Injection moulds that form an undercut have a slide, which an angle pin draws sideways as the mould opens. Once the pin has left its bore, nothing keeps the slide in place. If it drifts, the pin strikes it on closing and the mould is damaged. Mould makers need a slide retainer: a small device that holds the slide at its open position and lets it go when the mould closes.

The slide may hang, so that its whole weight pulls toward the closed position. The mould has its own guides and a stop block that ends the opening stroke. The retainer goes into the steel core plate under the slide, and the slide's steel underside may be machined to suit. It is greased at mould service only, and must be replaceable with hand tools once the slide is out.

The maker is a small machining shop. It has no hardening furnace, and the volume will not pay for dies.

| Target or limit | Value |
|---|---|
| Volume | 4,000 sets a year, in a few batches |
| Hanging slide held | up to 3.5 kg |
| Drift from the stop | 0.5 mm at most |
| Pull needed to free the slide | 100 N at most |
| Life | 250,000 mould cycles |
| Slide stroke | 10 to 30 mm |
| Groove allowed in the core plate, along the slide's path | 18 mm wide, 9 mm deep below the slide |
| Length of the fixed part in that groove | 45 mm at most |
| Core plate below the slide's running face | 35 mm thick |
| Mould maker's position error | up to 0.1 mm |
| Mould temperature | up to 120 °C |
| Cost to make, per set | 8 dollars at most |

# The design

**What a hanging slide asks**

A 3.5 kg slide pulls with 3.5 × 9.81 = 34 N. I design for 40 N, and I want that without counting on friction, because the contact is greased. The closing mould must still free the slide with less than 100 N, so the useful window is 40 to 100 N.

Each mould cycle frees the slide once and catches it once. A life of 250,000 cycles is therefore 500,000 passages, and fatigue and wear matter more than static strength.

**Catching the slide only at the end of its stroke**

| Option | At the brief's limits | Verdict |
|---|---|---|
| Sprung ball in the plate, notch in the slide | The ball rubs on the slide for up to 250,000 × 2 × 30 mm = 15 km | Loses: it wears a track in the running face |
| Coil spring pushing the slide open | In a 45 mm groove, a 30 mm stroke leaves 15 mm for the closed spring, which also loads the angle pin all the way | Loses |
| Fork bent from strip | Needs forming tools, and hardening after bending | Loses: the shop has neither |
| Flat fork cut from plate, gripping a pin in the slide | Touches only near the end of the stroke | Chosen |

The fork lies flat in the core plate and its two arms are the springs. A dowel pressed into the slide snaps between them. The dowel leaves the jaws' lead-in 4.2 mm from its seat, so even a 10 mm stroke frees it fully. The fork stays in the plate because it needs a 40 mm pocket, while the dowel needs only one reamed hole in the slide.

**Arms that must spread half a million times**

The free throat between the jaws is 7.2 mm and the dowel is 8 mm, so each arm spreads (8 − 7.2)/2 = 0.4 mm. The lip lies 18.4 mm beyond the centre of the slot's round root. The arm is 2.27 mm deep there and tapers to 2.05 mm at the waist.

A plain cantilever 2.15 mm deep gives 3EI/L³ = 490 N/mm. The slot's root flexes too, so I work with 145 N at 0.4 mm, or 363 N/mm. This is an estimate, still to be measured.

- Bending stress at the root's centre: 145 × 18.4 / (6 × 2.27²/6) = 518 MPa.
- At the waist: 145 × 14.2 / (6 × 2.05²/6) = 490 MPa.

The taper thus spreads the stress along the arm. The curve of the root raises the peak to an estimated 580 MPa. Arms of 14 mm with the same depth and spread would see (18.4/14)² = 1.7 times as much.

If the dowel runs 0.1 mm off centre, one arm spreads 0.5 mm and the peak becomes 580 × 0.5/0.4 = 725 MPa. Half of that is mean stress and half alternating. With an estimated endurance limit of 460 MPa and a strength of 1,450 MPa, 363/460 + 363/1,450 = 1.04, which fails. Shot-peening should raise the limit to about 620 MPa. The sum is then 0.84, a factor of 1.2, so the arms are peened.

The plate is 6 mm thick. At 5 mm the frictionless hold worked out below would fall from 42 to 35 N, with almost nothing in hand over the slide's 34 N. At 8 mm, with the running gaps, the pocket would be deeper than the 9 mm allowed.

**Jaws that pull the slide home**

A seat that merely fits the dowel would leave play. Instead, each seat has a 4.5 mm radius against the dowel's 4 mm, and the lips bear just beyond the dowel's centre, at 16.3°. The seated dowel still holds each arm open by 0.2 mm, so the jaws keep drawing the slide against its stop.

- Hold without friction: 2 × 0.2 × 363 × tan 16.3° = about 42 N.
- Hold greased, friction 0.1: 2 × 73 × tan(16.3° + 5.7°) = about 59 N.
- Pull to free it, greased, near its peak with the contact at 10°: 2 × 0.32 × 363 × tan(10° + 5.7°) = about 65 N.

A 7.4 mm throat with the same preload would bring the lip angle down to 11.5° and the frictionless hold to 30 N, which is too little. A 7.0 mm throat would spread each arm 0.5 mm even with the dowel centred.

The tips have a 1.3 mm lead-in radius, which first meets the dowel at about 22°, so it wedges the jaws open without locking. The lips have a 1 mm radius. At 145 N over 4.25 mm of dowel the contact pressure is about 1,250 MPa, which soft steel would not take. Both sides of the contact are hardened.

**Eye, screw and pocket**

One M6 × 25 countersunk screw holds the fork; the 35 mm plate has room for its tapped hole. Its head lies 0.3 mm below the face, clear of the slide. The 12.4 mm recess leaves 1.3 mm to the slot's root, less the 0.15 mm edge break.

The slide's pull runs through the screw's axis and does not turn the fork. An off-centre dowel does: 0.2 mm difference in spread × 363 N/mm × 29.9 mm = 2.2 N m. Clamping friction resists this, backed by the eye's parallel flats between the walls of a 16 mm pocket. The jaws are 14.3 mm across, so they have 0.8 mm of room on each side at rest.

The pocket's floor steps down 0.5 mm under the arms, so that the screw clamps only the eye and the arms do not rub.

**Spring steel without a furnace**

Cutting soft plate and hardening it afterwards would mean sending out every batch, then correcting a throat that has moved. I start from plate that is sold hardened and tempered to 45 HRC. It costs more to machine, but the throat stays as cut.

| Piece | Material | Process | What it asks of the shape |
|---|---|---|---|
| Clip | Spring steel (75Cr1), 45 HRC | Laser blank, every wall milled, tumbled, shot-peened, blackened | One outline through the thickness; stock over the laser's hard skin; inside radii of 3 mm or more; an open slot that shot can reach |
| Screw | Alloy steel, class 010.9 | Bought, DIN 7991 M6 × 25 | Standard head |
| Dowel | Hardened steel, 60 HRC | Bought, 8 m6 × 20, ground | Standard size, chamfered ends |

The gap between the humps behind the seat is about 5.5 mm, so a 5 mm cutter passes. Black oxide adds no thickness that would change the throat.

**Into the mould**

The set is sold loose, with the dowel lying in the jaws.

1. The mould maker mills the stepped pocket, with a groove running on from it for the dowel's stroke, taps the plate 21 mm deep and reams the slide.
2. He presses in the dowel. It stands 15 mm above the clip's face: 0.8 mm is running gap, the rest is in the slide. The other 5 mm sits between the jaws.
3. He lays the clip in its pocket, puts in the screw with thread locker, lines up the jaws and tightens.
4. He fits the slide, guides and stop block, and pushes the slide back until the dowel snaps in.

**Check against the brief**

| Target | Verdict |
|---|---|
| 4,000 sets a year | Not shown yet: no dies, one made piece, two bought, but the hours to mill 4,000 clips at 45 HRC must be worked out |
| Hold 3.5 kg | Met by calculation while the lips are unworn: 42 N without friction against 34 N; arm stiffness to be measured |
| Drift 0.5 mm | Met by calculation: the slide is drawn to its stop; a stop 0.1 mm too far back allows about 0.1 mm |
| Free below 100 N | Met by calculation up to a friction of about 0.23: 65 N greased, about 77 N at 0.15 |
| 250,000 cycles | To be tested |
| Stroke 10 to 30 mm | Met: free after 4.2 mm |
| Groove 18 × 9 mm | Met: 16 mm wide, 6 + 0.8 + 0.5 = 7.3 mm deep |
| Length 45 mm | Met: 40 mm |
| Plate 35 mm | Met: the thread ends 6.8 + 21 = 27.8 mm down |
| Position error 0.1 mm | To be tested with life: factor 1.2, and only if peened |
| 120 °C | Met: all steel, far below the clip's tempering temperature; the thread locker and the grease must be rated for it |
| Replaceable with hand tools | Met for the clip: one socket screw. Missed for a tightly pressed dowel: 15 µm of interference can hold it with about 8 kN, too much for a grip on the 5.8 mm that stands out of the slide. It needs a pull-out thread, or a through hole in the slide to drive it out; neither is in the model yet |
| 8 dollars | Not costed; served by hardened plate, milling without dies, and bought screw and dowel. The milling hours, and quotes for the plate, screw, dowel, laser blank, peening and blackening, are needed before release |

Weak spots that stay open:

- **Jolts.** At 3.5 kg the greased pull-out force is only 1.9 times the slide's weight. A threefold margin holds to about 2.2 kg. The buyer has yet to say how hard the mould jolts; if harder than this, the clip needs a stronger grip, though the 100 N allows at most 2.9 times the weight of a 3.5 kg slide.
- **Dry jaws.** Friction of about 0.23 would bring the freeing pull to 100 N, so grease at service matters. Dry steel can exceed that, so the pull must also be measured at the end of a service interval, and the grease changed if it doesn't last.
- **Overtravel.** The jaws draw the slide back for only 0.5 × sin 16.3° = 0.14 mm past the seat position. The stop block must act before that, as the humps are no stop.
- **Wear.** The lips wear and the throat opens. At 7.4 mm the seated arms are spread by only 0.1 mm and the frictionless hold is down to about 21 N, below the slide's 34 N, so the throat needs gauging at service. The size at which the clip must be replaced has to be set from the measured stiffness and wear.
- **Dowel fit.** A hole at the top of H7 can be 9 µm larger than the smallest m6 dowel, so the slide must be reamed tight, below the smallest dowel's 8.006 mm.

design.py (build123d, millimetres) builds the pieces and their assembly, and ends with product, the parts list, where each made piece names the folder of its shop programs. Its other words: bodies: what moves as one, the first standing still; joints: a tree, each at 0 in the pose drawn; holds_by: the pair that keeps a setting, or hand, or load; followers: pushed along until they touch; order: each copy with the way it comes from, and how far; show: about six seconds of the product at work; stands: false if it is held, hung or bolted down; mounted: what a wall, door or bench holds; comes_out: pulls right out; hosted: borne by the machine named in part_of; part_of: the larger machine; limbs: a latch, tab or flap that bends as part of its piece; yearly: how many are made in a year; spec: the ratings, loads, sizes and flows of such a product.

FILE: design.py
"""Spring-clip slide retainer for an injection mould: fork clip, screw and dowel."""

from math import acos, cos, radians, sin, tan

from build123d import *


# Screw: DIN 7991 M6 x 25, with thread locker, into a hole of the core plate that is tapped 21 deep
SCREW_D = 6
SCREW_PITCH = 1
SCREW_L = 25
SCREW_POINT = 0.6
HEAD_D = 12
HEAD_RIM = 0.3
HEAD_H = HEAD_RIM + (HEAD_D - SCREW_D) / 2  # 90 degree cone
HEAD_SUNK = 0.3  # below the clip's face
SOCKET_AF = 4
SOCKET_DEPTH = 2.5
SOCKET_TURN = 45

# Dowel: diameter and length of ISO 8734 8 m6 x 20, with plain chamfers; for a reamed hole of the slide, 8 H7 or tighter
DOWEL_D = 8
DOWEL_L = 20
DOWEL_CHAMFER = 0.6
DOWEL_PROUD = 1
DISH_D, DISH_DEPTH = 3.2, 0.1
MARK_D, MARK_DEPTH = 1.2, 0.4

# Clip: the screw's axis is the origin, the face is z = 0, the arms point along +x
# Its back is flat; the floor of the mould's pocket steps down 0.5 under the arms, so that they don't rub
LENGTH = 40
WIDTH = 16
THICK = 6
TIP_X = LENGTH - WIDTH / 2
EDGE_BREAK = 0.15
HOLE_D = 6.6  # ISO 273 clearance for M6
RECESS_D = 12.4
RECESS_DEPTH = HEAD_SUNK + HEAD_RIM

# Flank of an arm: its corners, each with the radius that rounds it; the taper from neck to waist evens out the bending stress
SHOULDER_X, SHOULDER_ANGLE, SHOULDER_R = 7, 40, 1
NECK_Y, NECK_R = 6.5, 4
NECK_X = SHOULDER_X + (WIDTH / 2 - NECK_Y) / tan(radians(SHOULDER_ANGLE))
WAIST_X, WAIST_Y, WAIST_R = 17, 5.8, 40
CROWN_X, CROWN_Y, CROWN_R = 27, 7.3, 15
TIP_Y, TIP_R = 6.7, 1.3

# Slot and jaws, with the arms at rest
SLOT_W = 8
ROOT_X = 11.5  # centre of the slot's round root
RAMP_X, RAMP_ANGLE, RAMP_R = 22.7, 35, 3
HUMP_R = 1.5
SEAT_X = 28.5  # the dowel's centre, with the slide on its stop
SEAT_R = 4.5  # over the dowel's radius, so that only the lips bear, and draw the slide to its stop
PRELOAD = 0.2
THROAT = 7.2  # the dowel spreads it to pass, which takes a pull of 65 N greased, 77 N dry, and bends the arms to 580 MPa
LIP_R = 1
LIP_SLOPE = acos((THROAT / 2 + LIP_R + PRELOAD) / (DOWEL_D / 2 + LIP_R))  # radians, where the seated dowel bears
LEAD_R = 1.3  # meets the dowel at about 20 degrees, so that it can't lock

STROKE = 30  # a long stroke for such a slide; the mould sets it
ARM_SWING = 1.3  # degrees that an arm spreads as the dowel passes
HOLD = 40
LEAN = 15


def round_corners(sketch, x, y, radius):
    """Rounds the corner nearest to (x, y) and its twin on the other arm."""
    fillet([sketch.vertices().sort_by_distance((x, side * y, 0))[0] for side in (1, -1)], radius)


def clip_outline():
    with BuildSketch() as outline:
        # Eye, shoulders and flanks
        flank = [(0, WIDTH / 2), (SHOULDER_X, WIDTH / 2), (NECK_X, NECK_Y), (WAIST_X, WAIST_Y), (CROWN_X, CROWN_Y), (TIP_X, TIP_Y)]
        with BuildLine():
            CenterArc((0, 0), WIDTH / 2, 90, 180)
            Polyline(*flank, *[(x, -y) for x, y in reversed(flank)])
        make_face()
        for (x, y), radius in zip(flank[1:], (SHOULDER_R, NECK_R, WAIST_R, CROWN_R, TIP_R)):
            round_corners(outline, x, y, radius)
        # Slot, closing in two ramps that rise to the humps behind the seat
        half = SLOT_W / 2
        ramp_end = RAMP_X + half / tan(radians(RAMP_ANGLE))
        with BuildLine():
            CenterArc((ROOT_X, 0), half, 90, 180)
            Polyline((ROOT_X, half), (RAMP_X, half), (ramp_end, 0), (RAMP_X, -half), (ROOT_X, -half))
        make_face(mode=Mode.SUBTRACT)
        # Seat: an arc in each jaw, which meets the dowel at the lip
        back = SEAT_R - DOWEL_D / 2
        with BuildSketch(mode=Mode.SUBTRACT):
            for side, mode in ((1, Mode.ADD), (-1, Mode.INTERSECT)):
                with Locations((SEAT_X - back * sin(LIP_SLOPE), side * (PRELOAD + back * cos(LIP_SLOPE)))):
                    Circle(SEAT_R, mode=mode)
        # Throat
        with Locations((SEAT_X, 0)):
            Rectangle(DOWEL_D, THROAT, align=(Align.MIN, Align.CENTER), mode=Mode.SUBTRACT)
        round_corners(outline, RAMP_X, half, RAMP_R)
        round_corners(outline, SEAT_X - DOWEL_D / 2, half / 2, HUMP_R)
        round_corners(outline, SEAT_X, THROAT / 2, LIP_R)
        round_corners(outline, TIP_X, THROAT / 2, LEAD_R)
    return outline.sketch


def make_clip():
    with BuildPart() as clip:
        extrude(clip_outline(), amount=THICK, dir=(0, 0, -1))
        chamfer(clip.faces().sort_by(Axis.Z)[-1].edges(), EDGE_BREAK)
        # Recess and 90 degree seat for the DIN 7991 M6 head
        CounterBoreHole(HOLE_D / 2, RECESS_D / 2, RECESS_DEPTH)
        with Locations((0, 0, -RECESS_DEPTH)):
            CounterSinkHole(HOLE_D / 2, HEAD_D / 2, counter_sink_angle=90)
    return clip.part


def make_screw():
    with BuildPart() as screw:
        with BuildSketch(Plane.XZ):
            Polygon((0, 0), (0, -SCREW_L), (SCREW_D / 2, -SCREW_L), (SCREW_D / 2, -HEAD_H), (HEAD_D / 2, -HEAD_RIM), (HEAD_D / 2, 0), align=None)
        revolve(axis=Axis.Z)
        chamfer(screw.faces().sort_by(Axis.Z)[0].edges(), SCREW_POINT)
        with BuildSketch():
            RegularPolygon(SOCKET_AF / 2, 6, major_radius=False)
        extrude(amount=-SOCKET_DEPTH, mode=Mode.SUBTRACT)
    return screw.part


def make_dowel():
    top = (Align.CENTER, Align.CENTER, Align.MAX)
    with BuildPart() as dowel:
        Cylinder(DOWEL_D / 2, DOWEL_L, align=top)
        chamfer(dowel.edges().filter_by(GeomType.CIRCLE), DOWEL_CHAMFER)
        # Shallow dish and centre mark in the end
        Cone(DISH_D / 2 - DISH_DEPTH, DISH_D / 2, DISH_DEPTH, align=top, mode=Mode.SUBTRACT)
        with Locations((0, 0, -DISH_DEPTH)):
            Cone(0, MARK_D / 2, MARK_DEPTH, align=top, mode=Mode.SUBTRACT)
    return dowel.part


pose = Plane(Pos(0, THICK, 0) * Rot(90 - LEAN, 0, 0) * Pos(0, WIDTH / 2, THICK))

if __name__ == "__main__":
    assembly = Compound(children=[
        pose.location * make_clip(),  # Clip-1
        pose.location * Pos(0, 0, -HEAD_SUNK) * Rot(0, 0, SOCKET_TURN) * make_screw(),  # Screw-1
        pose.location * Pos(SEAT_X, 0, DOWEL_PROUD) * make_dowel(),  # Dowel-1
    ])

ARMS = {"upper arm": 1, "lower arm": -1}
seat = pose.from_local_coords((SEAT_X, 0, -THICK / 2))

product = {
    "name": "Mould slide retainer",
    "yearly": 4000,
    "part_of": "injection mould",
    "stands": False,
    "mounted": ["Clip-1", "Screw-1"],
    "pieces": {
        "Clip": {"folder": "clip", "material": "spring steel", "finish": "blackened steel"},
        "Screw": {"bought": "countersunk socket screw DIN 7991 M6 x 25, class 010.9", "material": "alloy steel", "finish": "blackened steel", "hosted": True,
                  "threads": [{"male": True, "d": SCREW_D, "pitch": SCREW_PITCH, "from": [0, 0, -HEAD_H], "to": [0, 0, -SCREW_L]}]},
        "Dowel": {"bought": "ground dowel 8 m6 x 20, 60 HRC, chamfered ends", "material": "hardened steel, 60 HRC", "finish": "ground steel"},
    },
    "bodies": {"plate": ["Clip-1", "Screw-1"], "slide": ["Dowel-1"]},
    "joints": [{"name": "stroke", "type": "slide", "on": "plate", "moves": "slide", "at": seat, "axis": pose.x_dir,
                "range": [0, STROKE], "hosted": True, "comes_out": True, "holds_by": ["Clip-1", "Dowel-1"]}],
    "limbs": [{"name": arm, "of": "Clip-1", "box": [[ROOT_X, min(0, side * WIDTH), -THICK], [LENGTH, max(0, side * WIDTH), THICK]],
               "at": pose.from_local_coords((ROOT_X, side * (SLOT_W / 2 + NECK_Y) / 2, -THICK / 2)), "axis": side * pose.z_dir, "range": [0, ARM_SWING]}
              for arm, side in ARMS.items()],
    "followers": [{"joint": arm, "between": [arm, "Dowel-1"], "toward": -1} for arm in ARMS],
    # In a mould the dowel is pressed into the slide first, and comes in with it
    "order": [
        {"put": ["Clip-1"]},
        {"put": ["Screw-1"], "from": pose.z_dir, "travel": SCREW_L + THICK},
        {"put": ["Dowel-1"], "from": pose.x_dir, "travel": STROKE},
    ],
    "show": [
        {"move": {"stroke": DOWEL_D / 2}, "seconds": 1.8},
        {"move": {"stroke": STROKE / 2}, "seconds": 1.2},
        {"move": {"stroke": DOWEL_D / 2}, "seconds": 1.2},
        {"move": {"stroke": 0}, "seconds": 1.8},
    ],
    "spec": {
        "size": [LENGTH, None, None],
        "grams": 28,
        "mates": [["Screw-1", "M6"], ["Dowel-1", "dowel 8 m6"]],
        "loads": [{"on": "Dowel-1", "newtons": HOLD, "way": pose.x_dir, "at": seat}],
    },
}
